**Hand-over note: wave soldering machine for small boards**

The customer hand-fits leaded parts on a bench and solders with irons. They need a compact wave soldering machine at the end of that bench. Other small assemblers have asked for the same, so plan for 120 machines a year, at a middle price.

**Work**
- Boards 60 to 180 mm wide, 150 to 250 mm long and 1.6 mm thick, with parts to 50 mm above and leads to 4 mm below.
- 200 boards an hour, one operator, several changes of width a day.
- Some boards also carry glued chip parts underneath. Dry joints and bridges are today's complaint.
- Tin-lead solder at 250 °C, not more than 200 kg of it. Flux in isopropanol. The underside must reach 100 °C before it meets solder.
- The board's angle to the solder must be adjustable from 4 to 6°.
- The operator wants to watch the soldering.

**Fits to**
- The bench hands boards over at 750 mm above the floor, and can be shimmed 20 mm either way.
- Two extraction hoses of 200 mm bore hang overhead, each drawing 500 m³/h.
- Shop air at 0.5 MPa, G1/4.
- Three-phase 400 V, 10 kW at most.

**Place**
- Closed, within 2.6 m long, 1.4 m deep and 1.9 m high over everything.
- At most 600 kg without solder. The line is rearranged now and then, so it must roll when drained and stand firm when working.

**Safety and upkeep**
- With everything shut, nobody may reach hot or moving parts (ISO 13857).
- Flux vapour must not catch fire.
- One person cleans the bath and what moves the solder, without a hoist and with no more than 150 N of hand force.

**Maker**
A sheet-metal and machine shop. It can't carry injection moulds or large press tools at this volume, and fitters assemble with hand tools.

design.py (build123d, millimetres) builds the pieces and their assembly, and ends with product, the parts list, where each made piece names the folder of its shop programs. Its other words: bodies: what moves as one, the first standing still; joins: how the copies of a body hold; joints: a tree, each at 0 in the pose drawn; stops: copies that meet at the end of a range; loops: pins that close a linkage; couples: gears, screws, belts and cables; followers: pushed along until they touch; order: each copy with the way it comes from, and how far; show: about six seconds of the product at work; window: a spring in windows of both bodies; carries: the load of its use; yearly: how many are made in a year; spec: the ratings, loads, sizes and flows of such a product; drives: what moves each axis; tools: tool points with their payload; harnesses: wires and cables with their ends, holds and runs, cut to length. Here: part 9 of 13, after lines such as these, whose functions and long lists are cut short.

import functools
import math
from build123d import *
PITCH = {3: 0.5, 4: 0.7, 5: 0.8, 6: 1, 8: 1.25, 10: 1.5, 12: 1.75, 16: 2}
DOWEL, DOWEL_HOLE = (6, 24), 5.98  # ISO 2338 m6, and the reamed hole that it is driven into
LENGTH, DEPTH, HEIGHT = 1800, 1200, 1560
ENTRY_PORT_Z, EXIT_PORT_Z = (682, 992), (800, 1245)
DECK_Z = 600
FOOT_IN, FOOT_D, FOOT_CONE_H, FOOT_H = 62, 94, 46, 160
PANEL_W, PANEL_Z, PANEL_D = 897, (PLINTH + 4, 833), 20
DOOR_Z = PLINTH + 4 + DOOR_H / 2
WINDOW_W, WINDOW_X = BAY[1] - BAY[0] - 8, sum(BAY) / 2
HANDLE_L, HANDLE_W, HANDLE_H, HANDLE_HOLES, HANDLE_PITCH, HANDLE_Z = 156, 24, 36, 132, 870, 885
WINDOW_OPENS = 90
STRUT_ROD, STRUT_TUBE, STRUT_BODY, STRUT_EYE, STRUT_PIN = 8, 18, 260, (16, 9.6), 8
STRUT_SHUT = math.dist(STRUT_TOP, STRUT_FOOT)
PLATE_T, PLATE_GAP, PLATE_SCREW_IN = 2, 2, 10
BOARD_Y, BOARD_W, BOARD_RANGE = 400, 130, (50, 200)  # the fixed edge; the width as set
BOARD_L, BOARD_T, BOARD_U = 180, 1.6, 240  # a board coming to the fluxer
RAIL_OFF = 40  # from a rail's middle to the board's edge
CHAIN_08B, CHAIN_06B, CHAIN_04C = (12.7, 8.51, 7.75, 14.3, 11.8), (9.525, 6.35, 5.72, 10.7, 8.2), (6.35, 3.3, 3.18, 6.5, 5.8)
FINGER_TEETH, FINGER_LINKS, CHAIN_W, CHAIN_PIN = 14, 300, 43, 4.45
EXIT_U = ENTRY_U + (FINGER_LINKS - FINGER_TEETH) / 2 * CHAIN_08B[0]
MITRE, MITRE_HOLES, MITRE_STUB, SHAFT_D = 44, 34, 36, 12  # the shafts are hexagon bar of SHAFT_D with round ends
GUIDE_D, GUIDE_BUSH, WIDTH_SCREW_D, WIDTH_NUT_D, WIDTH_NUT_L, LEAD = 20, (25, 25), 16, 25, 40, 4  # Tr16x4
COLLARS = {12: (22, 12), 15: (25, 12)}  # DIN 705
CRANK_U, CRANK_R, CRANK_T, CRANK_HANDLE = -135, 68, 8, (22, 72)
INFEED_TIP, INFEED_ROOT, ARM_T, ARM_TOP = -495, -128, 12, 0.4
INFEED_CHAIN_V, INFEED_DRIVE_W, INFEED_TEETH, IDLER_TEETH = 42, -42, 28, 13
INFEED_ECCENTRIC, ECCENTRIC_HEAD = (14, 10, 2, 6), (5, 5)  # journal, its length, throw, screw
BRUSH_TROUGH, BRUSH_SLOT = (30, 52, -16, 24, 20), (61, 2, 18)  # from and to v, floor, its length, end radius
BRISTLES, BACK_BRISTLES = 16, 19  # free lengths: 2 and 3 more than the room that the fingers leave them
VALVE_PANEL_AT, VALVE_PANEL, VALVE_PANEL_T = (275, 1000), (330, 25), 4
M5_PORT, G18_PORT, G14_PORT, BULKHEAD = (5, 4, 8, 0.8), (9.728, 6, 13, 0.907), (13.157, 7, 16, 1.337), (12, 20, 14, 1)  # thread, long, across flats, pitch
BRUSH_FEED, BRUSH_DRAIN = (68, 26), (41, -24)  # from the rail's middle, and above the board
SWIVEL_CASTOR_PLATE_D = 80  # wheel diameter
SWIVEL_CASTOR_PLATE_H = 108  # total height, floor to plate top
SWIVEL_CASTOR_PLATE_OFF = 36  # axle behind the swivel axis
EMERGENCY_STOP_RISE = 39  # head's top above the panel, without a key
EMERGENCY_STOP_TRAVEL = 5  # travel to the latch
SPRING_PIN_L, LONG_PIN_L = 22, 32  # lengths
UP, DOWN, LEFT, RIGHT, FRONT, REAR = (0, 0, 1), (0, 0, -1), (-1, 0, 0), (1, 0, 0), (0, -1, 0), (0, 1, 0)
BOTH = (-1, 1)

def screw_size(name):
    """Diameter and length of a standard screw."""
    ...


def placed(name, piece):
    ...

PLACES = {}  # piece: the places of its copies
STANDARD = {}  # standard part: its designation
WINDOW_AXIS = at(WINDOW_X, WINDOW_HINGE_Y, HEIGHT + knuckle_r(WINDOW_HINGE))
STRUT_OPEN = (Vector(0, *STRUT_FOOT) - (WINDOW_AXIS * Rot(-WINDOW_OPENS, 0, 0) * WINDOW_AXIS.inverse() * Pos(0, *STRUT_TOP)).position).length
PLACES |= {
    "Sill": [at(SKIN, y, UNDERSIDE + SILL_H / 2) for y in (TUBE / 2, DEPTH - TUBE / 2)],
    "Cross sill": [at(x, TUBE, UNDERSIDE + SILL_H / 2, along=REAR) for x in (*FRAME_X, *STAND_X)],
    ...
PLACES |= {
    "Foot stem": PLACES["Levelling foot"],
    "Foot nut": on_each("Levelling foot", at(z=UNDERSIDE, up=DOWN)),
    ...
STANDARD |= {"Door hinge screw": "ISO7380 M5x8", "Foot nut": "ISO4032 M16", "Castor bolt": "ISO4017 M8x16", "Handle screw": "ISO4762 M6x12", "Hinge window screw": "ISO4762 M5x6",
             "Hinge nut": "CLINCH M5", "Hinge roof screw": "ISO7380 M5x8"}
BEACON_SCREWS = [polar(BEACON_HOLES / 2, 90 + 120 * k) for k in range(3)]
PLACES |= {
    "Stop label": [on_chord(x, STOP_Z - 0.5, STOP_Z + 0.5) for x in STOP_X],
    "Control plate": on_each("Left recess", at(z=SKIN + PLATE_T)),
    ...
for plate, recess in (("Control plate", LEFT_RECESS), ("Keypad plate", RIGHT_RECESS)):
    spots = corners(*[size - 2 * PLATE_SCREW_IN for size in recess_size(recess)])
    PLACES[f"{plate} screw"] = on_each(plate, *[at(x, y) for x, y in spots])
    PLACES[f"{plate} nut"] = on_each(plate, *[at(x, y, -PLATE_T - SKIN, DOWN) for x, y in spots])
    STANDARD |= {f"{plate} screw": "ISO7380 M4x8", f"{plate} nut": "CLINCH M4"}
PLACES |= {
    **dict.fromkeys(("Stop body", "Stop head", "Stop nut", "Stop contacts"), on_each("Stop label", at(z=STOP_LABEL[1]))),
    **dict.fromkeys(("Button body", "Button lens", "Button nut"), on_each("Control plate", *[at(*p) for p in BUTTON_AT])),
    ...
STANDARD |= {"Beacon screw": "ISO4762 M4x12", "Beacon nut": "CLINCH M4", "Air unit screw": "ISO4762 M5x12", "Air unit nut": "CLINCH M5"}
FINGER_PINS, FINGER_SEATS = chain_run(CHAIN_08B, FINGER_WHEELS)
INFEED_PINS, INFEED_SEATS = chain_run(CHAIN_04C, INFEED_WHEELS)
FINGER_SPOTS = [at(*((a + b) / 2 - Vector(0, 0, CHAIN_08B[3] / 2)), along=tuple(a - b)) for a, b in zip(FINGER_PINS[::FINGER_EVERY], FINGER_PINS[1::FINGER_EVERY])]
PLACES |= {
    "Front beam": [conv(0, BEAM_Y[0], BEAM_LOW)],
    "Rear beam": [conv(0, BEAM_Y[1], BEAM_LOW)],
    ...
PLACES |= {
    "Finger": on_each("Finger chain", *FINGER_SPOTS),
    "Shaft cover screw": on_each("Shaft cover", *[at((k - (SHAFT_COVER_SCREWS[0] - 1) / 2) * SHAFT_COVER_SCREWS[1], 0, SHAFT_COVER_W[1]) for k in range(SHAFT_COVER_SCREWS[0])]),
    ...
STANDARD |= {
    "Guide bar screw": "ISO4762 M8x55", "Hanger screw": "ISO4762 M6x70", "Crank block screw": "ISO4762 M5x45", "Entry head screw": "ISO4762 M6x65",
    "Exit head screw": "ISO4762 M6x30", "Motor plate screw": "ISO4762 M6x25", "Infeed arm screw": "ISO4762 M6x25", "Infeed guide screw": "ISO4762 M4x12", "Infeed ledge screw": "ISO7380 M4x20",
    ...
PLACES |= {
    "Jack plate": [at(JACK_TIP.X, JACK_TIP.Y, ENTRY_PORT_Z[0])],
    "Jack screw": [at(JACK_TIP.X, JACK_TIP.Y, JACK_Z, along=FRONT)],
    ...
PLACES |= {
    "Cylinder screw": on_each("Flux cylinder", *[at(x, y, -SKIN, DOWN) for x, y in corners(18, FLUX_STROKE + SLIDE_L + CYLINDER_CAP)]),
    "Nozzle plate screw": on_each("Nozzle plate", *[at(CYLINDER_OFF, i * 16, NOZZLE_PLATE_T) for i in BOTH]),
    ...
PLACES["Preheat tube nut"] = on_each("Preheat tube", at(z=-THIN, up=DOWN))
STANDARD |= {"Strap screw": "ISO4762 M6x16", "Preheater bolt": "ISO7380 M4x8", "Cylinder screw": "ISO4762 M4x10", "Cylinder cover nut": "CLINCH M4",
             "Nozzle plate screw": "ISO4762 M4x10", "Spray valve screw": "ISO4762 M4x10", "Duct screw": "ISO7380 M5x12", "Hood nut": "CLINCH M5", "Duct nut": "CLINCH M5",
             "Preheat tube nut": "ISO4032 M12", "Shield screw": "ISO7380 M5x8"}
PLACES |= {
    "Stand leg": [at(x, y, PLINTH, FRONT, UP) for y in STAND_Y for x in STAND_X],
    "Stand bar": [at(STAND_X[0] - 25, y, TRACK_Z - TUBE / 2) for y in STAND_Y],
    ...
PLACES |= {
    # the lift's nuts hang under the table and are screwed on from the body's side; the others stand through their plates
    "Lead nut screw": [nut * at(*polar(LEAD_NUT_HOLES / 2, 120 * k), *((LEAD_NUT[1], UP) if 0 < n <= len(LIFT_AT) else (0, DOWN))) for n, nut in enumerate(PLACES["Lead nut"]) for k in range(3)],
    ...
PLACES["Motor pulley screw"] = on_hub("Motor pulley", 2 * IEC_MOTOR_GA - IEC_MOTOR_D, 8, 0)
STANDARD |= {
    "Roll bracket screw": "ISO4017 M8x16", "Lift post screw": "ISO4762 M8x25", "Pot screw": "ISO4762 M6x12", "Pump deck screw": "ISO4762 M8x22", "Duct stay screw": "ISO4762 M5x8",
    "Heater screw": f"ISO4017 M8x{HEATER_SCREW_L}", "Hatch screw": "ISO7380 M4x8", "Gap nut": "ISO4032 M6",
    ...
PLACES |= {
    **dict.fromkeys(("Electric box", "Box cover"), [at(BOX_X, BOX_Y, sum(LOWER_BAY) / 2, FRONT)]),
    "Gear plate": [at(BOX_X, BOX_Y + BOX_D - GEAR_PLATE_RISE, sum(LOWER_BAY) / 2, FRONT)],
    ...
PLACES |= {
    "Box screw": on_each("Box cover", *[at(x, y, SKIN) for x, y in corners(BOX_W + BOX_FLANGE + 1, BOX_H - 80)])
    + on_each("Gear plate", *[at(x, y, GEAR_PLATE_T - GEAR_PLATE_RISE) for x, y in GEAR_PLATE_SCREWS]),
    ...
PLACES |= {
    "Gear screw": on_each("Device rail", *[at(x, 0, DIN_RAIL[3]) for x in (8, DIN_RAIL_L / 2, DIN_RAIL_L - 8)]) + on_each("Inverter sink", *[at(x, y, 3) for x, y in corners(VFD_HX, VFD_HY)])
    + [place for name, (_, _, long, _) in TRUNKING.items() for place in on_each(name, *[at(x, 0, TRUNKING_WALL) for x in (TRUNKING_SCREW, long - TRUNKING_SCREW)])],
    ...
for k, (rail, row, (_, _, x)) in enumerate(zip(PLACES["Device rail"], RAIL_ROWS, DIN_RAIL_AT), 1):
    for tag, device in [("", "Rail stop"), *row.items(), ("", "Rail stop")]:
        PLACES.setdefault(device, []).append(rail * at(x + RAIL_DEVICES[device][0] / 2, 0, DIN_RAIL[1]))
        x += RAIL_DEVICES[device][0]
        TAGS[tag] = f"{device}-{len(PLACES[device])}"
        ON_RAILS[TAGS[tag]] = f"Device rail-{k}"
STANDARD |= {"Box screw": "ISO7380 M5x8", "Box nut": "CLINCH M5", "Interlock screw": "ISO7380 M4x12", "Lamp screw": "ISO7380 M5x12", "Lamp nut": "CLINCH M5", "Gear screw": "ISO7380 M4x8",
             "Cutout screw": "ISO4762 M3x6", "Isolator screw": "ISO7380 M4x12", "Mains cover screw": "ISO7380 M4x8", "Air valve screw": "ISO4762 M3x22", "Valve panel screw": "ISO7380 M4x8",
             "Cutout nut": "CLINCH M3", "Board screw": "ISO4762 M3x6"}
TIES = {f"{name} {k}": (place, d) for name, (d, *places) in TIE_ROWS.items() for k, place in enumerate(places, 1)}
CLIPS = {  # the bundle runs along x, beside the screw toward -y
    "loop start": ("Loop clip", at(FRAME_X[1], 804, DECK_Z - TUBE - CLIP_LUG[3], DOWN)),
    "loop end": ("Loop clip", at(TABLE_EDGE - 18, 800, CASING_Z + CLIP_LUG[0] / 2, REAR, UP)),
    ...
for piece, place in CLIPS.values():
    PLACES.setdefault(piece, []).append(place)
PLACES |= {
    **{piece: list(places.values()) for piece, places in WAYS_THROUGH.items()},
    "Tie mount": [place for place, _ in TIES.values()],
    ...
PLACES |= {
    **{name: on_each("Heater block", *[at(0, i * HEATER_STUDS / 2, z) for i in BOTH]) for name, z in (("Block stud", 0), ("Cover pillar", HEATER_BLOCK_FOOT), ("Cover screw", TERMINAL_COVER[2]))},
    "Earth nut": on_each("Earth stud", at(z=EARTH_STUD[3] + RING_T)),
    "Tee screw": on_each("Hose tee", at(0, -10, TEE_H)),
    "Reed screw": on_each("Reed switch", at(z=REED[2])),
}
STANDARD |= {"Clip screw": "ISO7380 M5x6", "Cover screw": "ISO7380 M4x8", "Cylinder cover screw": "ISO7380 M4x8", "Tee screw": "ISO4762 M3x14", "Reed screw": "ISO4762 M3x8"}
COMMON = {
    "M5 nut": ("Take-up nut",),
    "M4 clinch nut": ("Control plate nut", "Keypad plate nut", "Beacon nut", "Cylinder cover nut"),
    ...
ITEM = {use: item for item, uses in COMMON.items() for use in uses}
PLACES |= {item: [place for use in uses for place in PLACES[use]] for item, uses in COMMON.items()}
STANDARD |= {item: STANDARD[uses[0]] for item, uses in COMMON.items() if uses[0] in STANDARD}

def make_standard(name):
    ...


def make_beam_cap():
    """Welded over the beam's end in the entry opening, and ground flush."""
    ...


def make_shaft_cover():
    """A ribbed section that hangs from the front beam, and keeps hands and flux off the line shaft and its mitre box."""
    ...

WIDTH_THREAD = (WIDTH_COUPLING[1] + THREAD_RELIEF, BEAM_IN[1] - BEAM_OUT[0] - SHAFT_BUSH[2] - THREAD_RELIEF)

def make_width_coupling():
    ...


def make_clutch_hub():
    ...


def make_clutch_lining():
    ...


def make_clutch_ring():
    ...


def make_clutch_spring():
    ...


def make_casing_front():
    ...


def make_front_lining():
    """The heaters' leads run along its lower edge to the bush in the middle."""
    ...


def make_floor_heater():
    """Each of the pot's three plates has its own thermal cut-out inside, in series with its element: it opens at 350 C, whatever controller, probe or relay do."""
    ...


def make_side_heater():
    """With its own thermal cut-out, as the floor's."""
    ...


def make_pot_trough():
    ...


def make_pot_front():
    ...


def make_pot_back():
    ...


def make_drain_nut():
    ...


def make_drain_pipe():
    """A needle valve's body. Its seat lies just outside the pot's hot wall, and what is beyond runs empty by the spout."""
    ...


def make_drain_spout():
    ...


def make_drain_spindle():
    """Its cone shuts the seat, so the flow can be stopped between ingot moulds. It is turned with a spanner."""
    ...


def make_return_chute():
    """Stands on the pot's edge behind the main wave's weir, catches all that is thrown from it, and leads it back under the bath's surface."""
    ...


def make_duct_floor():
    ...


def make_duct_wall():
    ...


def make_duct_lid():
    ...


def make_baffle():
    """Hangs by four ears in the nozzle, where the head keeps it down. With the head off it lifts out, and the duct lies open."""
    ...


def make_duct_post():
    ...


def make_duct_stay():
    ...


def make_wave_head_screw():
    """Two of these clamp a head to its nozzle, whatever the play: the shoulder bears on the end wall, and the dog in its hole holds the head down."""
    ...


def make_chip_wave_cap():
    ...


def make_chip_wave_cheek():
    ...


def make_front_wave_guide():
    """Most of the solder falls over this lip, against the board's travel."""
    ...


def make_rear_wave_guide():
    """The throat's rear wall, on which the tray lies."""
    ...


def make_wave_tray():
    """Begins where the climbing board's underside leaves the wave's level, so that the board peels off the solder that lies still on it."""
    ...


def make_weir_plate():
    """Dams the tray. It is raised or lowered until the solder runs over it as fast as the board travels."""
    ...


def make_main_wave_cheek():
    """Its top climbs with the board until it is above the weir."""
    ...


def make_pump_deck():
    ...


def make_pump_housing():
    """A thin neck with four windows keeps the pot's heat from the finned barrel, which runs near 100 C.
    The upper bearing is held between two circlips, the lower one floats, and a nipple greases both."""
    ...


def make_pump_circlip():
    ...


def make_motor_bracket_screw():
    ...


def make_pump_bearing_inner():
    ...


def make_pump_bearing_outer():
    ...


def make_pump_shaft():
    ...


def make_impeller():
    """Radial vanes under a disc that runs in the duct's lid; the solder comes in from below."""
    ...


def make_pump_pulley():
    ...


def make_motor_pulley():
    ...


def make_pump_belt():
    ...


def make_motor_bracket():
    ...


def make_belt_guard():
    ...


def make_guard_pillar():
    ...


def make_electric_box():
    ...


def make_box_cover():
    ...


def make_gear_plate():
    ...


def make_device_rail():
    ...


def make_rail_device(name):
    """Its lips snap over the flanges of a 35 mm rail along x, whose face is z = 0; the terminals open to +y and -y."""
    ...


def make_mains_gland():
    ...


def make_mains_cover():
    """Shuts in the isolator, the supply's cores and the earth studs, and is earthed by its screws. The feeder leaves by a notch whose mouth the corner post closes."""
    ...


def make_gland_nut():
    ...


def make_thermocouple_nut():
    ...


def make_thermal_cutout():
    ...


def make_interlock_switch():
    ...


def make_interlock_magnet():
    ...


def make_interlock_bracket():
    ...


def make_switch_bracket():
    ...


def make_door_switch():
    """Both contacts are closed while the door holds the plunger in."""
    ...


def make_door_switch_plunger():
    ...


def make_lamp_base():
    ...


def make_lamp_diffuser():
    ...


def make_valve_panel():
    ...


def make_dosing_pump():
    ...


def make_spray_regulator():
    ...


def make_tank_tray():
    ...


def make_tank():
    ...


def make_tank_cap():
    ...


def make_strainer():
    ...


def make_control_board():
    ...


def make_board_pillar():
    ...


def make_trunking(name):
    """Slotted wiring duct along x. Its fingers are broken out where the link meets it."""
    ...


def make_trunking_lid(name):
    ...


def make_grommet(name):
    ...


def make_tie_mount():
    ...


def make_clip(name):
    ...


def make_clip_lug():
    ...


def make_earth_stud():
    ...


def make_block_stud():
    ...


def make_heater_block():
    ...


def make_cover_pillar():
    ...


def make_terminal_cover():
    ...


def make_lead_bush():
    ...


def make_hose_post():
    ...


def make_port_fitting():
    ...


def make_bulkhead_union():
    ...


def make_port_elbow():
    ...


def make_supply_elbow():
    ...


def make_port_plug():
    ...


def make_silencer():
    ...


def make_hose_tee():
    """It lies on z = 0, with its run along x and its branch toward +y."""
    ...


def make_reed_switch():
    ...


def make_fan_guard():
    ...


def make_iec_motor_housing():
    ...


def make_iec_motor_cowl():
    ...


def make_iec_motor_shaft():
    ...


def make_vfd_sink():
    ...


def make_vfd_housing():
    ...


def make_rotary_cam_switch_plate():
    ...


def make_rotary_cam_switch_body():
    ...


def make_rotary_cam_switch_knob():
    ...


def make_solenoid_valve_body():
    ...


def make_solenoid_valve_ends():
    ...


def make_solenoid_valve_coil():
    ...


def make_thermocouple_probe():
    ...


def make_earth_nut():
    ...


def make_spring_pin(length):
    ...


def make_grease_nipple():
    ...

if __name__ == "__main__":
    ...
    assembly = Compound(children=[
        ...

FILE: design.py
        *placed("Floor heater", make_floor_heater()),  # Floor heater
        *placed("Side heater", make_side_heater()),  # Side heater
        *placed("Pot trough", make_pot_trough()),  # Pot trough
        *placed("Pot front", make_pot_front()),  # Pot front
        *placed("Pot back", make_pot_back()),  # Pot back
        *placed("Pump deck", make_pump_deck()),  # Pump deck
        *placed("M8x22 socket screw", make_standard("M8x22 socket screw")),  # M8x22 socket screw
        *placed("Duct floor", make_duct_floor()),  # Duct floor
        *placed("Duct wall", make_duct_wall()),  # Duct wall
        *placed("Duct lid", make_duct_lid()),  # Duct lid
        *placed("Baffle", make_baffle()),  # Baffle
        *placed("Duct post", make_duct_post()),  # Duct post
        *placed("Duct stay", make_duct_stay()),  # Duct stay
        *placed("Chip wave cap", make_chip_wave_cap()),  # Chip wave cap
        *placed("Chip wave cheek", make_chip_wave_cheek()),  # Chip wave cheek
        *placed("Front wave guide", make_front_wave_guide()),  # Front wave guide
        *placed("Rear wave guide", make_rear_wave_guide()),  # Rear wave guide
        *placed("Wave tray", make_wave_tray()),  # Wave tray
        *placed("Weir plate", make_weir_plate()),  # Weir plate
        *placed("Weir screw", make_standard("Weir screw")),  # Weir screw
        *placed("Main wave cheek", make_main_wave_cheek()),  # Main wave cheek
        *placed("Duct stay screw", make_standard("Duct stay screw")),  # Duct stay screw
        *placed("Wave head screw", make_wave_head_screw()),  # Wave head screw
        *placed("Heater screw", make_standard("Heater screw")),  # Heater screw
        *placed("Front gap screw", make_standard("Front gap screw")),  # Front gap screw
        *placed("Rear gap screw", make_standard("Rear gap screw")),  # Rear gap screw
        *placed("Gap nut", make_standard("Gap nut")),  # Gap nut
        *placed("Pump housing", make_pump_housing()),  # Pump housing
        *placed("Pump circlip", make_pump_circlip()),  # Pump circlip
        *placed("Motor bracket screw", make_motor_bracket_screw()),  # Motor bracket screw
        *placed("Pump shaft", make_pump_shaft()),  # Pump shaft
        *placed("Impeller", make_impeller()),  # Impeller
        *placed("Pump pulley", make_pump_pulley()),  # Pump pulley
        *placed("Pump belt", make_pump_belt()),  # Pump belt
        *placed("Motor bracket", make_motor_bracket()),  # Motor bracket
        *placed("Guard pillar", make_guard_pillar()),  # Guard pillar
        *placed("Belt guard", make_belt_guard()),  # Belt guard
        *placed("Guard screw", make_standard("Guard screw")),  # Guard screw
        *placed("Pump motor", make_iec_motor_housing()),  # Pump motor
        *placed("Pump motor cowl", make_iec_motor_cowl()),  # Pump motor cowl
        *placed("Pump motor shaft", make_iec_motor_shaft()),  # Pump motor shaft
        *placed("Lead nut screw", make_standard("Lead nut screw")),  # Lead nut screw
        *placed("Pump bearing inner", make_pump_bearing_inner()),  # Pump bearing inner
        *placed("Pump bearing outer", make_pump_bearing_outer()),  # Pump bearing outer
        *placed("Motor pulley", make_motor_pulley()),  # Motor pulley
        *placed("Motor pulley screw", make_standard("Motor pulley screw")),  # Motor pulley screw
        *placed("Electric box", make_electric_box()),  # Electric box
        *placed("Box cover", make_box_cover()),  # Box cover
        *placed("Gear plate", make_gear_plate()),  # Gear plate
        *placed("Isolator plate", make_rotary_cam_switch_plate()),  # Isolator plate
        *placed("Isolator body", make_rotary_cam_switch_body()),  # Isolator body
        *placed("Isolator knob", make_rotary_cam_switch_knob()),  # Isolator knob
        *placed("Mains gland", make_mains_gland()),  # Mains gland
        *placed("Mains cover", make_mains_cover()),  # Mains cover
        *placed("Gland nut", make_gland_nut()),  # Gland nut
        *placed("Interlock magnet", make_interlock_magnet()),  # Interlock magnet
        *placed("Interlock switch", make_interlock_switch()),  # Interlock switch
        *placed("Interlock bracket", make_interlock_bracket()),  # Interlock bracket
        *placed("Switch bracket", make_switch_bracket()),  # Switch bracket
        *placed("Door switch", make_door_switch()),  # Door switch
        *placed("Door switch plunger", make_door_switch_plunger()),  # Door switch plunger
        *placed("Lamp base", make_lamp_base()),  # Lamp base
        *placed("Lamp diffuser", make_lamp_diffuser()),  # Lamp diffuser
        *placed("Thermocouple", make_thermocouple_probe()),  # Thermocouple
        *placed("Thermocouple nut", make_thermocouple_nut()),  # Thermocouple nut
        *placed("Thermal cutout", make_thermal_cutout()),  # Thermal cutout
        *placed("Valve panel", make_valve_panel()),  # Valve panel
        *placed("Tank tray", make_tank_tray()),  # Tank tray
        *placed("Device rail", make_device_rail()),  # Device rail
        *placed("Inverter sink", make_vfd_sink()),  # Inverter sink
        *placed("Inverter housing", make_vfd_housing()),  # Inverter housing
        *placed("M4x12 button screw", make_standard("M4x12 button screw")),  # M4x12 button screw
        *placed("Air valve body", make_solenoid_valve_body()),  # Air valve body
        *placed("Air valve ends", make_solenoid_valve_ends()),  # Air valve ends
        *placed("Air valve coil", make_solenoid_valve_coil()),  # Air valve coil
        *placed("Spray regulator", make_spray_regulator()),  # Spray regulator
        *placed("Dosing pump", make_dosing_pump()),  # Dosing pump
        *placed("Tank", make_tank()),  # Tank
        *placed("Tank cap", make_tank_cap()),  # Tank cap
        *placed("Strainer", make_strainer()),  # Strainer
        *placed("Rail stop", make_rail_device("Rail stop")),  # Rail stop
        *placed("Main breaker", make_rail_device("Main breaker")),  # Main breaker
        *placed("Branch breaker", make_rail_device("Branch breaker")),  # Branch breaker
        *placed("Contactor", make_rail_device("Contactor")),  # Contactor
        *placed("Safety relay", make_rail_device("Safety relay")),  # Safety relay
        *placed("Power supply", make_rail_device("Power supply")),  # Power supply
        *placed("Heater relay", make_rail_device("Heater relay")),  # Heater relay
        *placed("Terminal", make_rail_device("Terminal")),  # Terminal
        *placed("Neutral terminal", make_rail_device("Neutral terminal")),  # Neutral terminal
        *placed("Earth terminal", make_rail_device("Earth terminal")),  # Earth terminal
        *placed("Fan relay", make_rail_device("Fan relay")),  # Fan relay
        *placed("Control board", make_control_board()),  # Control board
        *placed("Board pillar", make_board_pillar()),  # Board pillar
        *placed("Upper trunking", make_trunking("Upper trunking")),  # Upper trunking
        *placed("Upper trunking lid", make_trunking_lid("Upper trunking")),  # Upper trunking lid
        *placed("Middle trunking", make_trunking("Middle trunking")),  # Middle trunking
        *placed("Middle trunking lid", make_trunking_lid("Middle trunking")),  # Middle trunking lid
        *placed("Link trunking", make_trunking("Link trunking")),  # Link trunking
        *placed("Link trunking lid", make_trunking_lid("Link trunking")),  # Link trunking lid
        *placed("Loom grommet", make_grommet("Loom grommet")),  # Loom grommet
        *placed("Cable grommet", make_grommet("Cable grommet")),  # Cable grommet
        *placed("Panel grommet", make_grommet("Panel grommet")),  # Panel grommet
        *placed("Tie mount", make_tie_mount()),  # Tie mount
        *placed("Loop clip", make_clip("Loop clip")),  # Loop clip
        *placed("Motor clip", make_clip("Motor clip")),  # Motor clip
        *placed("Preheater clip", make_clip("Preheater clip")),  # Preheater clip
        *placed("Heater clip", make_clip("Heater clip")),  # Heater clip
        *placed("Cable clip", make_clip("Cable clip")),  # Cable clip
        *placed("Clip lug", make_clip_lug()),  # Clip lug
        *placed("Casing front", make_casing_front()),  # Casing front
        *placed("Front lining", make_front_lining()),  # Front lining
        *placed("Earth stud", make_earth_stud()),  # Earth stud
        *placed("Block stud", make_block_stud()),  # Block stud
        *placed("Heater block", make_heater_block()),  # Heater block
        *placed("Cover pillar", make_cover_pillar()),  # Cover pillar
        *placed("Terminal cover", make_terminal_cover()),  # Terminal cover
        *placed("Lead bush", make_lead_bush()),  # Lead bush
        *placed("Hose post", make_hose_post()),  # Hose post
        *placed("Port fitting", make_port_fitting()),  # Port fitting
        *placed("Bulkhead union", make_bulkhead_union()),  # Bulkhead union
        *placed("Port elbow", make_port_elbow()),  # Port elbow
        *placed("Supply elbow", make_supply_elbow()),  # Supply elbow
        *placed("Port plug", make_port_plug()),  # Port plug
        *placed("Silencer", make_silencer()),  # Silencer
        *placed("Hose tee", make_hose_tee()),  # Hose tee
        *placed("Reed switch", make_reed_switch()),  # Reed switch
        *placed("Fan guard", make_fan_guard()),  # Fan guard
        *placed("Cutout nut", make_standard("Cutout nut")),  # Cutout nut
        *placed("M3x6 socket screw", make_standard("M3x6 socket screw")),  # M3x6 socket screw
        *placed("Reed screw", make_standard("Reed screw")),  # Reed screw
        *placed("Clip screw", make_standard("Clip screw")),  # Clip screw
        *placed("Earth nut", make_earth_nut()),  # Earth nut
        *placed("Probe clip", make_clip("Probe clip")),  # Probe clip
        *placed("Width coupling", make_width_coupling()),  # Width coupling
        *placed("Spring pin", make_spring_pin(SPRING_PIN_L)),  # Spring pin
        *placed("Long spring pin", make_spring_pin(LONG_PIN_L)),  # Long spring pin
        *placed("Grease nipple", make_grease_nipple()),  # Grease nipple
        *placed("Clutch hub", make_clutch_hub()),  # Clutch hub
        *placed("Clutch lining", make_clutch_lining()),  # Clutch lining
        *placed("Clutch ring", make_clutch_ring()),  # Clutch ring
        *placed("Clutch spring", make_clutch_spring()),  # Clutch spring
        *placed("Clutch screw", make_standard("Clutch screw")),  # Clutch screw
        *placed("Drain nut", make_drain_nut()),  # Drain nut
        *placed("Drain pipe", make_drain_pipe()),  # Drain pipe
        *placed("Drain spout", make_drain_spout()),  # Drain spout
        *placed("Drain spindle", make_drain_spindle()),  # Drain spindle
        *placed("Return chute", make_return_chute()),  # Return chute
        *placed("Beam cap", make_beam_cap()),  # Beam cap
        *placed("Shaft cover", make_shaft_cover()),  # Shaft cover
    ])


# ---- Product: words that the modules share ----
# Set screws, the clutch's screws, the shoulder screws, the lead screws' end screws and those of motors, fan and spray valve go in with thread locker.
# Clinch nuts are squeezed in until the sheet flows into their undercuts; their join is called press
def copies_of(name):
    """The copies of a piece, or of a common item at one of its uses."""
    item = ITEM.get(name, name)
    uses = COMMON[item] if name in ITEM else (name,)
    before = sum(len(PLACES[use]) for use in uses[:uses.index(name)])
    return [f"{item}-{before + k + 1}" for k in range(len(PLACES[name]))]


def every(*names):
    return [copy for name in names for copy in copies_of(name)]


def share(k, count, *names):
    """The copies of these pieces that belong to the k-th of count like sub-assemblies, from 1."""
    return [copy for name in names for n in [len(PLACES[name]) // count] for copy in every(name)[(k - 1) * n:k * n]]


def pairs(how, name, *others):
    """Joins the copies of a piece in turn to equal shares of each other piece."""
    return [[copy, host, how] for k, host in enumerate(every(name), 1) for copy in share(k, len(PLACES[name]), *others)]


def pinned(pins, *hosts):
    """Each of these pins is driven through a copy of every host, in turn; a host is a list of copies."""
    return [[pin, copy, "press"] for copies in hosts for pin, copy in zip(every(pins), copies, strict=True)]


def made(material, finish, *names, **more):
    return {name: {"folder": name.lower().replace(" ", "_"), "material": material, "finish": finish, **more} for name in names}


def bought(sold_as, material, finish, grams, *threads):
    return {"bought": sold_as, "material": material, "finish": finish, "grams": grams, **({"threads": list(threads)} if threads else {})}


def thread(male, d, start, end, pitch=None):
    """A thread between two points, or between two heights on the z axis."""
    start, end = [list(p) if isinstance(p, tuple) else [0, 0, p] for p in (start, end)]
    return {"male": male, "d": d, "pitch": pitch or PITCH[d], "from": start, "to": end}


def port(male, size, mouth=(0, 0, 0), inward=DOWN, deep=None):
    """The thread of a port, or of the fitting in it."""
    return thread(male, size[0], tuple(mouth), tuple(m + i * (deep or size[1]) for m, i in zip(mouth, inward)), size[3])


def bought_pillar(size, material, finish, grams):
    _, long, d, deep = size
    return bought(f"spacer M{d} x {long}, male and female", material, finish, grams, thread(True, d, -deep, 0), thread(False, d, long, long - deep - 2))


def place_of(copy):
    name, _, k = copy.rpartition("-")
    return PLACES[name][int(k) - 1]


def point(place, x=0, y=0, z=0):
    return [round(v, 4) for v in (place * Pos(x, y, z)).position]


def way(place, direction=UP):
    return [round(v, 7) for v in (place * Pos(direction)).position - place.position]


def joint(name, kind, on, place, span=None, direction=UP, **more):
    """A joint at a place, which moves the body of its own name."""
    return {"name": name, "type": kind, "on": on, "moves": name, "at": point(place), "axis": way(place, direction), **({"range": list(span)} if span else {}), **more}


def put(copies, comes_from=None, travel=60, **more):
    return {"put": [copies] if isinstance(copies, str) else copies, **({"from": list(comes_from), "travel": travel} if comes_from else {}), **more}


def one_by_one(copies, comes_from, travel=60):
    return [put(copy, comes_from, travel) for copy in copies]


def axially(copies, direction=UP, travel=None):
    """Steps that bring copies in along an axis of their own; those that point the same way share a step."""
    steps = {}
    for copy in copies:
        name, _, k = copy.rpartition("-")
        far = travel or (screw_size(name)[1] + 3 if "x" in STANDARD.get(name, "") else 20)
        steps.setdefault((name, tuple(way(PLACES[name][int(k) - 1], direction)), far), []).append(copy)
    return [put(group, comes_from, far) for (_, comes_from, far), group in steps.items()]


def from_behind(copies, travel, comes_from=REAR):
    """Steps that bring copies through the open cabinet, and then in along their own axes."""
    return [put(step["put"], path=[[travel * v for v in step["from"]], [DEPTH * v for v in comes_from]]) for step in axially(copies)]


def by_left_door(copy):
    """The step that brings a small piece to the middle of the empty cabinet, over or under the deck, and from there to its place."""
    x, y, z = point(place_of(copy), z=45)
    moves = [[45 * v for v in way(place_of(copy))], [0, 660 - y if y < VALVE_PANEL_AT[1] else 10, 0], [0, 0, (740 if z > DECK_Z else 350) - z], [720 - x, 0, 0], [0, DEPTH, 0]]
    return put(copy, path=moves)


def group(name, *steps):
    return {"group": name, "steps": list(steps)}


def terminal_box(k):
    """The steps of a heater's terminal box, without its cover; the first two weld its studs on."""
    return axially([*share(k, 2, "Block stud"), f"Earth stud-{k}", *share(k, 2, "Lead bush", "Heater block", "Cover pillar"), f"Earth nut-{k}"], travel=30)


def mounts(*rows):
    return [copy for name, copy in TIE_COPIES.items() if name.split()[0] in rows]


TIE_COPIES = dict(zip(TIES, every("Tie mount")))
CLIP_COPIES = {name: f"{piece}-{PLACES[piece].index(place) + 1}" for name, (piece, place) in CLIPS.items()}
GREY, BLUE, BLACK = "#d0d7e2 paint", "#5a97c6 paint", "black paint"
ANODISED_BLACK = "#1d1e21 anodised"
S235, DC01, C45, SS304, SS316 = "mild steel S235", "steel DC01", "steel C45", "stainless steel 304", "stainless steel 316L"
AL6061, AL6063, BRONZE = "aluminium 6061-T6", "aluminium 6063-T6", "bronze CuSn12"
PIECES = {name: {"bought": size} for name, size in STANDARD.items() if name not in ITEM}
BODIES = {"frame": ["Sill-1"]}
JOINS, JOINTS, STOPS, LOOPS, COUPLES, FOLLOWERS, DRIVES = [], [], [], [], [], [], []

# ---- Product: cabinet ----
REAR_DOORS = every("Left rear door", "Right rear door")
PIECES |= {
    **made(S235, GREY, "Sill", "Cross sill", "Corner plate", "Front post", "Rear post", "Mullion", "Front rail", "Rear rail", "Hinge rail", "Roof bearer", "Cross tube", "Panel hook", "Strut boss", "Window rib"),
    **made(DC01, GREY, "Floor sheet", "Deck", "Entry end sheet", "Exit end sheet", "Cheek", "Left housing front", "Right housing front", "Left recess", "Right recess", "Window ledge", "Roof",
           "Exhaust collar", "Front panel", "Left rear door", "Right rear door", "Lock keeper"),
    **made(DC01, BLUE, "Window upper rail", "Window back strip", "Window lower rail"),
    **made(S235, BLUE, "Window lug"),
    **made("acrylic", "#1c6b50 clear", "Window pane"),
    "Levelling foot": bought("levelling foot M16 x 130, cone base 94, 1000 kg", "PA6-GF30", "#2c343c plastic", 190),
    "Foot stem": bought("levelling foot M16 x 130, cone base 94, 1000 kg", "steel", "zinc steel", 230, thread(True, 16, FOOT_CONE_H + 26, FOOT_H)),
    "Panel pull": bought("snap-in recessed pull 118 x 38", "ABS", "#b9c6cf plastic", 18),
    "Ledge strip": bought("self-adhesive rubber strip 12 x 2", "rubber EPDM", "black rubber", 17),  # a buffer, not a seal: the cabinet is under suction
    "Panel pin": bought("weld pin ISO 13918 UT 6 x 15", S235, GREY, 3),
    "Panel magnet": bought("deep pot magnet 16 x 20, stud M5, 120 N", "steel", "zinc steel", 32, thread(True, 5, -8, 0)),
    "Door hinge post leaf": bought("butt hinge 80 x 50 x 2, one leaf to weld on", S235, GREY, 60),
    "Door hinge door leaf": bought("butt hinge 80 x 50 x 2, one leaf to weld on", S235, GREY, 40),
    "Hinge roof leaf": bought("piano hinge 50 x 1.2, 1260 long, slots 5.5 x 9 every 200", SS304, "stainless steel", 410),
    "Hinge window leaf": bought("piano hinge 50 x 1.2, 1260 long, slots 5.5 x 9 every 200", SS304, "stainless steel", 340),
    "Hinge window screw": {"bought": STANDARD["Hinge window screw"], "finish": "blackened steel"},
    "Window handle": bought("bridge handle, 132 centres, M6 inserts", "PA6-GF30", "black plastic", 70, *[thread(False, 6, (i * HANDLE_HOLES / 2, 0, 0), (i * HANDLE_HOLES / 2, 0, 13)) for i in BOTH]),
    "Gas spring tube": bought("gas spring with eyes 8/18, stroke 200, length 480, 200 N", S235, BLACK, 150),
    "Gas spring rod": bought("gas spring with eyes 8/18, stroke 200, length 480, 200 N", C45, "chrome", 100),
    "Shoulder screw": bought("fitted socket screw ISO 7379, 8 x 10, M6", "steel", "blackened steel", 11, thread(True, 6, -21, -10)),
}
# The frame is MIG welded; the skin is TIG welded to it and ground flush.
JOINS += [[a, b, "weld"] for a, b in [
    *[(cross, sill) for cross in every("Cross sill") for sill in every("Sill")],
    *zip(every("Corner plate"), ["Sill-1", "Sill-1", "Sill-2", "Sill-2"]), *zip(every("Corner plate"), ["Cross sill-1", "Cross sill-3"] * 2),
    *zip(every("Front post"), every("Cross sill")), *zip(["Rear post-1", "Mullion-1", "Rear post-2"], every("Cross sill")),
    *[(post, "Front rail-1") for post in every("Front post", "Panel hook", "Cheek")], *[(post, "Rear rail-1") for post in every("Rear post", "Mullion", "Roof bearer")],
    *[(piece, "Hinge rail-1") for piece in every("Roof bearer", "Cheek", "Roof")],
    *zip(every("Cross tube"), ["Front post-1", "Front post-2", "Front post-1", "Front post-3"]), *zip(every("Cross tube"), ["Rear post-1", "Mullion-1", "Rear post-1", "Rear post-2"]),
    *[("Floor sheet-1", cross) for cross in every("Cross sill")[:3]], ("Deck-1", "Cross tube-1"), ("Deck-1", "Cross tube-2"),
    *[("Entry end sheet-1", piece) for piece in ("Cross sill-1", "Front post-1", "Rear post-1", "Roof bearer-1", "Left housing front-1", "Roof-1")],
    *[("Exit end sheet-1", piece) for piece in ("Cross sill-3", "Front post-3", "Rear post-2", "Roof bearer-3", "Right housing front-1", "Roof-1")],
    ("Left housing front-1", "Cheek-1"), ("Right housing front-1", "Cheek-2"), ("Left recess-1", "Left housing front-1"), ("Right recess-1", "Right housing front-1"),
    *[(pin, "Sill-1") for pin in every("Panel pin")],
]]
JOINS += [
    *pairs("weld", "Cheek", "Window ledge", "Strut boss"), *pairs("glue", "Window ledge", "Ledge strip"), *pairs("weld", "Roof", "Exhaust collar"), *pairs("weld", "Rear post", "Lock keeper"),
    *[[leaf, door, "weld"] for k, door in enumerate(REAR_DOORS, 1) for leaf in share(k, 2, "Door hinge door leaf")], *pairs("snap", "Front panel", "Panel pull"),
    *pairs("weld", "Window back strip", "Window upper rail", "Window rib"), *pairs("weld", "Window rib", "Window lug"),
    *pairs("weld", "Window lower rail", "Window rib"), *pairs("press", "Window upper rail", "Hinge nut"),
    *pairs("glue", "Window pane", "Window rib", "Window lower rail"),  # bedded in silicone behind the rails' lips; the bed isn't drawn
]
BODIES["window"] = every("Window upper rail", "Window back strip", "Hinge nut", "Window lower rail", "Window rib", "Window pane", "Window lug", "Window handle", "Handle screw", "Hinge window leaf", "Hinge window screw", "Strut top pin")
JOINTS.append(joint("window", "hinge", "frame", WINDOW_AXIS, (0, WINDOW_OPENS), LEFT, holds_by=["Gas spring tube-1", "Gas spring rod-1"]))
STOPS += [{"joint": "window", "at": 0, "between": ["Window pane-1", "Ledge strip-1"]}, {"joint": "window", "at": WINDOW_OPENS, "between": ["Gas spring tube-1", "Gas spring rod-1"]}]
for k, side in enumerate(("left", "right"), 1):
    BODIES |= {
        f"{side} strut rod": [f"Gas spring rod-{k}"],
        f"{side} strut tube": [f"Gas spring tube-{k}"],
        f"{side} panel": share(k, 2, "Front panel", "Panel pull"),
        f"{side} rear door": [REAR_DOORS[k - 1], *share(k, 2, "Door hinge door leaf", "Lock barrel", "Lock nut")],
        f"{side} door lock": [f"Lock cam-{k}"],
    }
    JOINTS += [
        joint(f"{side} strut rod", "hinge", "frame", PLACES["Gas spring tube"][k - 1] * Pos(0, 0, STRUT_SHUT), direction=RIGHT),
        joint(f"{side} strut tube", "slide", f"{side} strut rod", PLACES["Gas spring tube"][k - 1] * Pos(0, 0, STRUT_BODY), (-2, STRUT_OPEN - STRUT_SHUT + 0.01), DOWN),
        joint(f"{side} panel", "slide", "frame", PLACES["Panel pin"][2 * k - 1], (0, PANEL_D), FRONT, lifts_off=True, comes_out=True,
              holds_by=[f"Panel magnet-{2 * k}", f"Front panel-{k}"]),  # it rests on its hooks, and two magnets draw it against them
        joint(f"{side} rear door", "hinge", "frame", PLACES["Door hinge post leaf"][2 * k - 1], (0, 180), LEFT, after={f"{side} door lock": 90}),
        joint(f"{side} door lock", "hinge", f"{side} rear door", PLACES["Lock cam"][k - 1], (0, 90)),
    ]
    LOOPS.append({"between": [f"{side} strut tube", "window"], "at": point(PLACES["Gas spring tube"][k - 1]), "axis": list(RIGHT)})
    STOPS += [{"joint": f"{side} panel", "at": 0, "between": [f"Front panel-{k}", f"Panel hook-{2 * k}"]},
              {"joint": f"{side} rear door", "at": 0, "between": [REAR_DOORS[k - 1], f"Lock keeper-{k}"]}]
for k in range(1, 5):  # the machine is wheeled with its pot drained, and works on its feet
    BODIES |= {f"castor {k}": [f"Castor fork-{k}"], f"castor wheel {k}": [f"Castor wheel-{k}"]}
    axle = PLACES["Castor fork"][k - 1] * Pos(-SWIVEL_CASTOR_PLATE_OFF, 0, SWIVEL_CASTOR_PLATE_D / 2 - SWIVEL_CASTOR_PLATE_H)
    JOINTS += [joint(f"castor {k}", "hinge", "frame", PLACES["Castor fork"][k - 1]), joint(f"castor wheel {k}", "hinge", f"castor {k}", axle, direction=REAR)]
WELD_FRAME = [
    put("Sill-1"), put(every("Cross sill"), REAR), put("Sill-2", REAR), put(every("Corner plate"), UP, 100),
    put(every("Front post", "Rear post", "Mullion", "Panel pin"), UP), put(every("Cross tube"), RIGHT), put(every("Front rail", "Rear rail"), UP),
    put(every("Roof bearer"), UP), put(every("Panel hook"), FRONT), put(every("Lock keeper"), REAR), put("Floor sheet-1", LEFT, LENGTH),
]
WELD_SKIN = [
    group("deck", put("Deck-1"), *axially(every("Cylinder cover nut"))), put("@deck", path=[[0, 0, 5], [-1000, 0, 0]]), put("Tray seat-1", UP),
    *[step for k in (1, 2) for step in (
        group(f"cheek {k}", put(f"Cheek-{k}"), put(share(k, 2, "Window ledge", "Strut boss"), (3 - 2 * k, 0, 0))), put(f"@cheek {k}", FRONT, 400))],
    put("Hinge rail-1", UP),
    *[step for side, nut in (("Left", "Control plate nut"), ("Right", "Keypad plate nut")) for step in (
        group(f"{side} housing", put(f"{side} recess-1"), *axially(every(nut)), put(f"{side} housing front-1", FRONT)), put(f"@{side} housing", FRONT, 250))],
    group("exit end", put("Exit end sheet-1"), *axially(every("Earth stud")[3:] + every("Earth nut")[3:])),
    group("entry end", put("Entry end sheet-1"), *axially(every("Air unit nut"))), group("roof", put("Roof-1"), *axially(every("Beacon nut"))),
    put("@entry end", LEFT), put("@exit end", RIGHT), put("@roof", UP, 120), put(every("Exhaust collar"), UP),
    put(every("Hose post", "Sweep stud"), path=[[0, 0, 40], [0, DEPTH, 0]]), put("Clip lug-1", path=[[0, 0, -30], [100, 0, 0], [0, DEPTH, 0]]),
]
FIT_FEET = [
    put(every("Castor plate", "Castor fork", "Castor wheel"), DOWN), *one_by_one(every("Castor bolt"), DOWN, 19),
    *[step for k in range(1, 5) for step in (
        group(f"foot {k}", put(share(k, 4, "Levelling foot", "Foot stem")), put(f"Foot nut-{k}", UP)), put(f"@foot {k}", DOWN))],
]

CLOSE_UP = [
    put(every("Ledge strip"), FRONT, 300),
    group("window", put("Window lower rail-1"), put(every("Window rib"), UP),
          group("upper rail", put("Window upper rail-1"), put(every("Hinge nut"), path=[[0, 0, -3], [0, -40, -70]]), put("Window back strip-1", RIGHT, WINDOW_W)),
          put("@upper rail", RIGHT, WINDOW_W), put(every("Window lug"), REAR),
          put("Window pane-1", RIGHT, WINDOW_W + 10), put(every("Window handle"), FRONT), *axially(every("Handle screw")),
          put("Interlock magnet-1", REAR), *axially(share(2, 2, "Interlock screw")),
          put(every("Hinge window leaf", "Hinge roof leaf"), UP), *axially(every("Hinge window screw")),
          put(share(1, 2, "Gas spring tube", "Gas spring rod"), LEFT), put(share(2, 2, "Gas spring tube", "Gas spring rod"), RIGHT), *axially(every("Strut top pin"), travel=30)),
    put("@window", FRONT, 300), *axially(every("Hinge roof screw")), *axially(every("Strut foot pin"), travel=300),
    *[step for k in (1, 2) for step in (
        group(f"rear door {k}", put(REAR_DOORS[k - 1]), put(share(k, 2, "Door hinge door leaf", "Door hinge post leaf"), REAR),
              put(f"Lock barrel-{k}", REAR), put(f"Lock nut-{k}", FRONT)),
        put(f"@rear door {k}", REAR), put(f"Lock cam-{k}", path=[[0, -70, 0], [0, 0, (ENTRY_PORT_Z, EXIT_PORT_Z)[k - 1][1] - 40 - DOOR_Z], [0, -300, 0], [400 * (2 * k - 3), 0, 0]]))],
    *axially(every("Door hinge screw")), put(every("Panel magnet"), FRONT),
    *[step for k in (1, 2) for step in (
        group(f"front panel {k}", put(f"Front panel-{k}"), put(share(k, 2, "Panel pull"), FRONT)), put(f"@front panel {k}", FRONT))],
]

# ---- Product: controls and fittings on the skin ----
SOLD_BUTTON = "lit push button 16 mm, oblong 26 x 20, latching, green, 24 V LED, 3 A"
SOLD_CONTROLLER = "PID controller 48 x 48, type K input, 12 V output and alarm relay, 24 V 3 W"
SOLD_POT = "potentiometer 24 mm, 10k linear, with knob"
SOLD_BEACON = "LED beacon 96 mm on a pedestal, red, 24 V 3 W, with buzzer, sealed dome"
SOLD_AIR_UNIT = "filter-regulator G1/4, 0.05 to 0.85 MPa, 500 L/min, with gauge and bracket"
SOLD_TIMER, SOLD_METER, SOLD_KEYPAD = "weekly timer 48 x 48, 24 V, relay 3 A", "panel meter 96 x 48, 0 to 10 V input, 24 V 2 W", "remote inverter keypad 40 x 74, RJ45"
PIECES |= {
    **made(DC01, GREY, "Control plate", "Keypad plate"),
    "Stop label": bought("emergency stop label disc 60 mm, self-adhesive", "PVC", "#f2e21c plastic", 2),
    "Button body": bought(SOLD_BUTTON, "PA6", "black plastic", 8, thread(True, 16, -14, 0, 1)),
    "Button lens": bought(SOLD_BUTTON, "PC", "#1d9a3c plastic", 1),
    "Button nut": bought(SOLD_BUTTON, "PA6", "black plastic", 1, thread(False, 16, -PLATE_T - 4, -PLATE_T, 1)),
    "Controller clamp": bought(SOLD_CONTROLLER, "ABS", "grey plastic", 6),
    "Controller display": bought(SOLD_CONTROLLER, "PC", "#3a4658 plastic", 1),
    "Timer case": bought(SOLD_TIMER, "ABS", "#b4b9c0 plastic", 110),
    "Timer display": bought(SOLD_TIMER, "PC", "#6f7c80 plastic", 2),
    "Meter case": bought(SOLD_METER, "ABS", "#1c2430 plastic", 160),
    "Meter display": bought(SOLD_METER, "PC", "#66748e plastic", 3),
    "Keypad case": bought(SOLD_KEYPAD, "ABS", "#c6ced8 plastic", 40),
    "Keypad display": bought(SOLD_KEYPAD, "PC", "black plastic", 1),
    "Speed potentiometer": bought(SOLD_POT, "steel", "zinc steel", 22, thread(True, 9, -PLATE_T, 6, 0.75)),
    "Potentiometer nut": bought(SOLD_POT, "steel", "zinc steel", 1, thread(False, 9, 0, 2.5, 0.75)),
    "Speed knob": bought(SOLD_POT, "bakelite", "black plastic", 12),
    "Beacon base": bought(SOLD_BEACON, "ABS", "white plastic", 190),
    "Beacon dome": bought(SOLD_BEACON, "PC", "#e3202c plastic", 90),
    "Air unit body": bought(SOLD_AIR_UNIT, "aluminium", BLACK, 260, *[thread(False, 13.157, (0, i * 20, 0), (0, i * 9, 0), 1.337) for i in BOTH]),
    "Air unit ring": bought(SOLD_AIR_UNIT, "acetal (POM)", "#a81e26 plastic", 5),
    "Air unit bowl": bought(SOLD_AIR_UNIT, "PC", "clear", 25),
    "Air unit dial": bought(SOLD_AIR_UNIT, "PC", "white plastic", 3),
}
JOINS += [
    *pairs("press", "Left recess", "Control plate nut"), *pairs("press", "Right recess", "Keypad plate nut"), *pairs("press", "Roof", "Beacon nut"), *pairs("press", "Entry end sheet", "Air unit nut"),
    *[[label, housing, "glue"] for label, housing in zip(every("Stop label"), every("Left housing front", "Right housing front"))],
    *pairs("snap", "Control plate", "Timer case", "Meter case"), *pairs("snap", "Keypad plate", "Keypad case"),
    *[join for unit in ("Controller", "Timer", "Meter", "Keypad") for join in pairs("glue", f"{unit} case", f"{unit} display")],  # self-adhesive fronts, as sold
]
for k, side in enumerate(("left", "right"), 1):
    BODIES[f"{side} stop button"] = [f"Stop head-{k}"]
    JOINTS.append(joint(f"{side} stop button", "slide", "frame", PLACES["Stop head"][k - 1] * Pos(0, 0, EMERGENCY_STOP_RISE), (0, EMERGENCY_STOP_TRAVEL), DOWN))
BODIES["speed knob"] = ["Speed knob-1"]
JOINTS.append(joint("speed knob", "hinge", "frame", PLACES["Speed knob"][0], (-150, 150)))
CONTROLS_OUT, KEYPADS_OUT, STOPS_OUT = [way(PLACES[name][0]) for name in ("Control plate", "Keypad plate", "Stop label")]
FIT_CONTROLS = [
    group("control plate", put("Control plate-1"), *axially(mounts("plate")), put(every("Button body", "Button lens"), CONTROLS_OUT), *axially(every("Button nut"), DOWN, 40),
          put(every("Controller case", "Controller display", "Controller terminals"), CONTROLS_OUT, 100), *axially(every("Controller clamp"), DOWN, 100),
          put(every("Timer case", "Timer display", "Meter case", "Meter display"), CONTROLS_OUT, 80),
          *axially(every("Speed potentiometer"), DOWN), *axially(every("Potentiometer nut", "Speed knob"))),
    put("@control plate", CONTROLS_OUT, 120), *axially(every("Control plate screw")),
    put("Keypad plate-1", KEYPADS_OUT), *axially(every("Keypad plate screw")), put(every("Keypad case", "Keypad display"), KEYPADS_OUT),
    put(every("Stop label"), STOPS_OUT), put(every("Stop body", "Stop head"), STOPS_OUT), *[put(every(name), path=[[-300 * v for v in STOPS_OUT], [0, DEPTH, 0]]) for name in ("Stop nut", "Stop contacts")],
    put(every("Beacon base", "Beacon dome"), UP), *[put(screw, path=[[0, 0, 25], [3 * x, 3 * y, 0]]) for screw, (x, y) in zip(every("Beacon screw"), BEACON_SCREWS)],
    put(every("Air unit body", "Air unit ring", "Air unit bowl", "Air unit dial"), LEFT), *axially(every("Air unit screw", "Supply elbow")),
]

# ---- Product: conveyor ----
def radial(d, inner, outer, z):
    """The thread of a set screw on +x."""
    return thread(False, d, (outer / 2, 0, z), (inner / 2, 0, z))


def turns(travel):
    """The range of a lead screw that moves its nut through this travel."""
    return [-end / LEAD * 360 for end in travel[::-1]]


def geared(follows, drive, box, ratio=1):
    return {"follows": follows, "drive": drive, "ratio": ratio, "between": [f"Mitre output-{box}", f"Mitre sleeve-{box}"], "unit": True}


SOLD_MITRE = "mitre gearbox 1:1, 44 cube, hollow shaft hexagon 12, output 12 x 36 with a flat, 10 N m"
SOLD_GEAR_MOTOR = "gear motor 90 mm, 3 x 230 V 60 W, gearbox 120:1, 11 rpm, 20 N m, with encoder 24 V 100 pulses"
PIECES |= {
    **made(AL6063, "aluminium", "Front beam", "Rear beam"),
    **made(AL6063, ANODISED_BLACK, "Chain rail"),
    **made("brass C360", "brass", "Wear strip", "Back bar", "Rail slider"),
    **made(SS304, "stainless steel", "Rail end", "Rail shoe", "Sprocket band"),
    **made(AL6061, ANODISED_BLACK, "Entry head", "Exit head", "Infeed post", "Infeed arm", "Infeed guide", "Fixed hanger", "Sliding hanger"),
    **made(AL6061, "aluminium", "Crank block", "Pivot block", "Motor plate"),
    **made(C45, "chrome", "Guide bar"),
    **made(C45, "blackened steel", "Line shaft", "Entry shaft", "Drive shaft", "Drive coupling", "Clutch hub", "Width coupling", "Infeed eccentric", "Infeed ledge"),
    **made(C45, "blackened steel", "Width screw", threads=[thread(True, WIDTH_SCREW_D, *WIDTH_THREAD, LEAD)]),
    **made(BRONZE, "bronze", "Width nut", threads=[thread(False, WIDTH_SCREW_D, 0, WIDTH_NUT_L, LEAD)]),
    **made(S235, "blackened steel", "Crank hub", "Crank arm", "Clutch ring"),
    **made(S235, BLACK, "Yoke tube", "Yoke leg", "Fan plate"),
    **made(S235, GREY, "Pivot post"),
    **made(DC01, BLACK, "Drive guard", "Sensor bracket"),
    **made("titanium grade 2", "titanium", "Finger"),
    **made(AL6061, ANODISED_BLACK, "Brush box", threads=[port(False, M5_PORT, (0, *BRUSH_FEED), FRONT, 12), port(False, M5_PORT, (0, *BRUSH_DRAIN), UP, 8)]),
    "Brush": bought(f"strip brush 54 x 16, nylon bristles {BRISTLES} long, back tapped M3", "PA6", "white plastic", 8, thread(False, 3, *[(0, BRUSH_SLOT[0] - deep, sum(BRUSH_SLOT[1:]) / 2) for deep in (0, 8)])),
    "Back brush": bought(f"strip brush 54 x 16, nylon bristles {BACK_BRISTLES} long, two holes 3.4", "PA6", "white plastic", 9),
    "Guide bush": bought("oiled bronze bush 20 x 25 x 25", "sintered bronze", "bronze", 30),
    "Clutch lining": bought("friction washer 21 x 32 x 2, dry, coefficient 0.45", "phenolic laminate", "brown plastic", 1.5),
    "Clutch spring": bought("four disc springs 10 x 4.2 x 0.5 in series, free height 3, 250 N at 2.4", "spring steel", "blackened steel", 1),
    "Flange bush": bought("oiled bronze flange bush 12 x 18 x 20", "sintered bronze", "bronze", 23),
    "Entry bush": bought("oiled bronze flange bush 12 x 18 x 12", "sintered bronze", "bronze", 15),
    "Entry collar": bought(f"shaft collar DIN 705 A, bore {SHAFT_D}", "steel", "blackened steel", 24, radial(6, SHAFT_D, COLLARS[SHAFT_D][0], COLLARS[SHAFT_D][1] / 2)),
    "Crank handle": bought("taper handle 22 x 72, M8 stud", "bakelite", "black plastic", 45, thread(True, 8, -CRANK_T, 0)),
    "Finger chain": bought(f"conveyor chain 08B-1, stainless, {len(FINGER_PINS)} pitches, with {len(FINGER_SPOTS)} spring clips on extended pins", SS304, "stainless steel", 2850),
    "Infeed chain": bought(f"endless chain 04C-1, {len(INFEED_PINS)} pitches", "steel", "grey steel", 130),
    "Finger sprocket": bought(f"chain wheel 08B, {FINGER_TEETH} teeth, bore 12", C45, "blackened steel", 200, radial(6, SHAFT_D, 32, 12)),
    "Infeed sprocket": bought(f"chain wheel 04C, {INFEED_TEETH} teeth, bore 12", C45, "blackened steel", 90, radial(5, SHAFT_D, 26, 8)),
    "Infeed idler": bought(f"idler sprocket 04C, {IDLER_TEETH} teeth, bushed, bore 8", C45, "blackened steel", 17),
    "Tension idler": bought(f"idler sprocket 04C, {IDLER_TEETH} teeth, bushed, bore {INFEED_ECCENTRIC[0]}", C45, "blackened steel", 13),
    "Pivot pin": bought("fitted socket screw ISO 7379, 12 x 16, M10", "steel", "blackened steel", 38, thread(True, 10, -32, -16)),
    "Dowel pin": {"bought": f"ISO2338 {DOWEL[0]}x{DOWEL[1]}"},
    "Mitre case": bought(SOLD_MITRE, "aluminium", BLACK, 220),
    "Mitre sleeve": bought(SOLD_MITRE, C45, "steel", 80),
    "Mitre output": bought(SOLD_MITRE, C45, "steel", 50),
    "Conveyor motor": bought(SOLD_GEAR_MOTOR, "aluminium", "dark grey paint", 4000),
    "Conveyor encoder": bought(SOLD_GEAR_MOTOR, "aluminium", BLACK, 80),
    "Conveyor motor shaft": bought(SOLD_GEAR_MOTOR, C45, "steel", 85),
    "Board": {**bought("circuit board 180 x 130 with through-hole parts", "FR4", "green plastic", 110), "prop": True},
}
JOINS += [
    *pairs("snap", "Finger chain", "Finger"), *pairs("press", "Sliding hanger", "Width nut"), *pairs("press", "Rear beam", "Width screw bush"), *pairs("press", "Crank block", "Crank bush"),
    *pairs("weld", "Rail shoe", "Sprocket band"), *pairs("rests", "Chain rail", "Wear strip"),
    *[[cap, beam, "weld"] for cap, beam in zip(every("Beam cap"), every("Front beam", "Rear beam"))],
    *pinned("Exit head dowel", every("Exit head"), every("Chain rail")), *pinned("Motor plate dowel", every("Motor plate"), every("Rear beam")),
    *pinned("Pivot block dowel", every("Pivot block"), every("Front beam", "Rear beam")),
    *[[bush, block_, "press"] for bush, block_ in zip(every("Hanger bush"), every("Sliding hanger") * 2)],
    *pairs("press", "Entry head", "Entry bush"), *pairs("press", "Infeed arm", "Chain rest pin"), *pinned("Ledge dowel", every("Infeed arm"), every("Infeed ledge")),
    *pinned("Coupling pin", every("Width coupling", "Crank hub"), every("Width screw", "Line shaft")), *pinned("Hanger pin", every("Fixed hanger"), every("Guide bar")),
    *pinned("Width stop pin", every("Guide bar") * 2), *pinned("Slider dowel", ["Fixed hanger-1", "Sliding hanger-1"], every("Rail slider")),
    *pinned("Hanger dowel", ["Fixed hanger-2", "Sliding hanger-2"], every("Chain rail")),
    *pairs("weld", "Crank hub", "Crank arm"), *pairs("weld", "Yoke tube", "Yoke leg", "Fan plate"), *[[post, "Cross tube-3", "weld"] for post in every("Pivot post")],
]
BODIES |= {
    "slope": [*every("Front beam", "Rear beam", "Guide bar", "Guide bar screw", "Width stop pin", "Fixed hanger", "Hanger pin", "Width screw bush", "Crank block",
                     "Crank block screw", "Crank bush", "Motor plate", "Motor plate screw", "Conveyor motor", "Conveyor encoder", "Conveyor motor screw", "Drive guard", "Drive guard screw", "Apron screw", "Sensor bracket", "Sensor bracket screw",
                     "Board sensor", "Board sensor lens", "Sensor screw", "Pivot block", "Pivot block screw", "Pivot pin", "Yoke tube", "Yoke leg", "Yoke screw", "Fan plate", "Fan frame",
                     "Fan leads", "Fan screw", "Beam cap", "Shaft cover", "Shaft cover screw", "Motor plate dowel", "Pivot block dowel"), *share(3, 3, "Mitre case", "Mitre screw")],
    "width": every("Sliding hanger", "Hanger bush", "Width nut") + share(1, 2, "Grease nipple"),
    "width crank": [*every("Line shaft", "Crank hub", "Crank arm"), "Crank handle-1", "Spring pin-3", *share(3, 3, "Mitre sleeve")],
    "conveyor": [*every("Conveyor motor shaft", "Drive coupling", "Coupling set screw", "Clutch hub", "Clutch lining", "Clutch ring", "Clutch spring", "Clutch screw", "Clutch set screw",
                        "Drive shaft"), "Mitre sleeve-1"],
    "sliding sleeve": ["Mitre sleeve-2"],
    "cooling fan": ["Fan rotor-1"],
    "board": ["Board-1"],
}
WIDTH_TRAVEL = [width - BOARD_W for width in BOARD_RANGE]
BOARD_TRAVEL = (INFEED_TIP + BOARD_L / 2 + 20 - BOARD_U, round(EXIT_U + RAIL_OFF + 15 + BOARD_L / 2 - BOARD_U))
CHAIN_PER_DEGREE = FINGER_TEETH * CHAIN_08B[0] / 360
CONVEYOR_SPEED = 1350 / 120 * 6  # degrees a second: 2 m/min
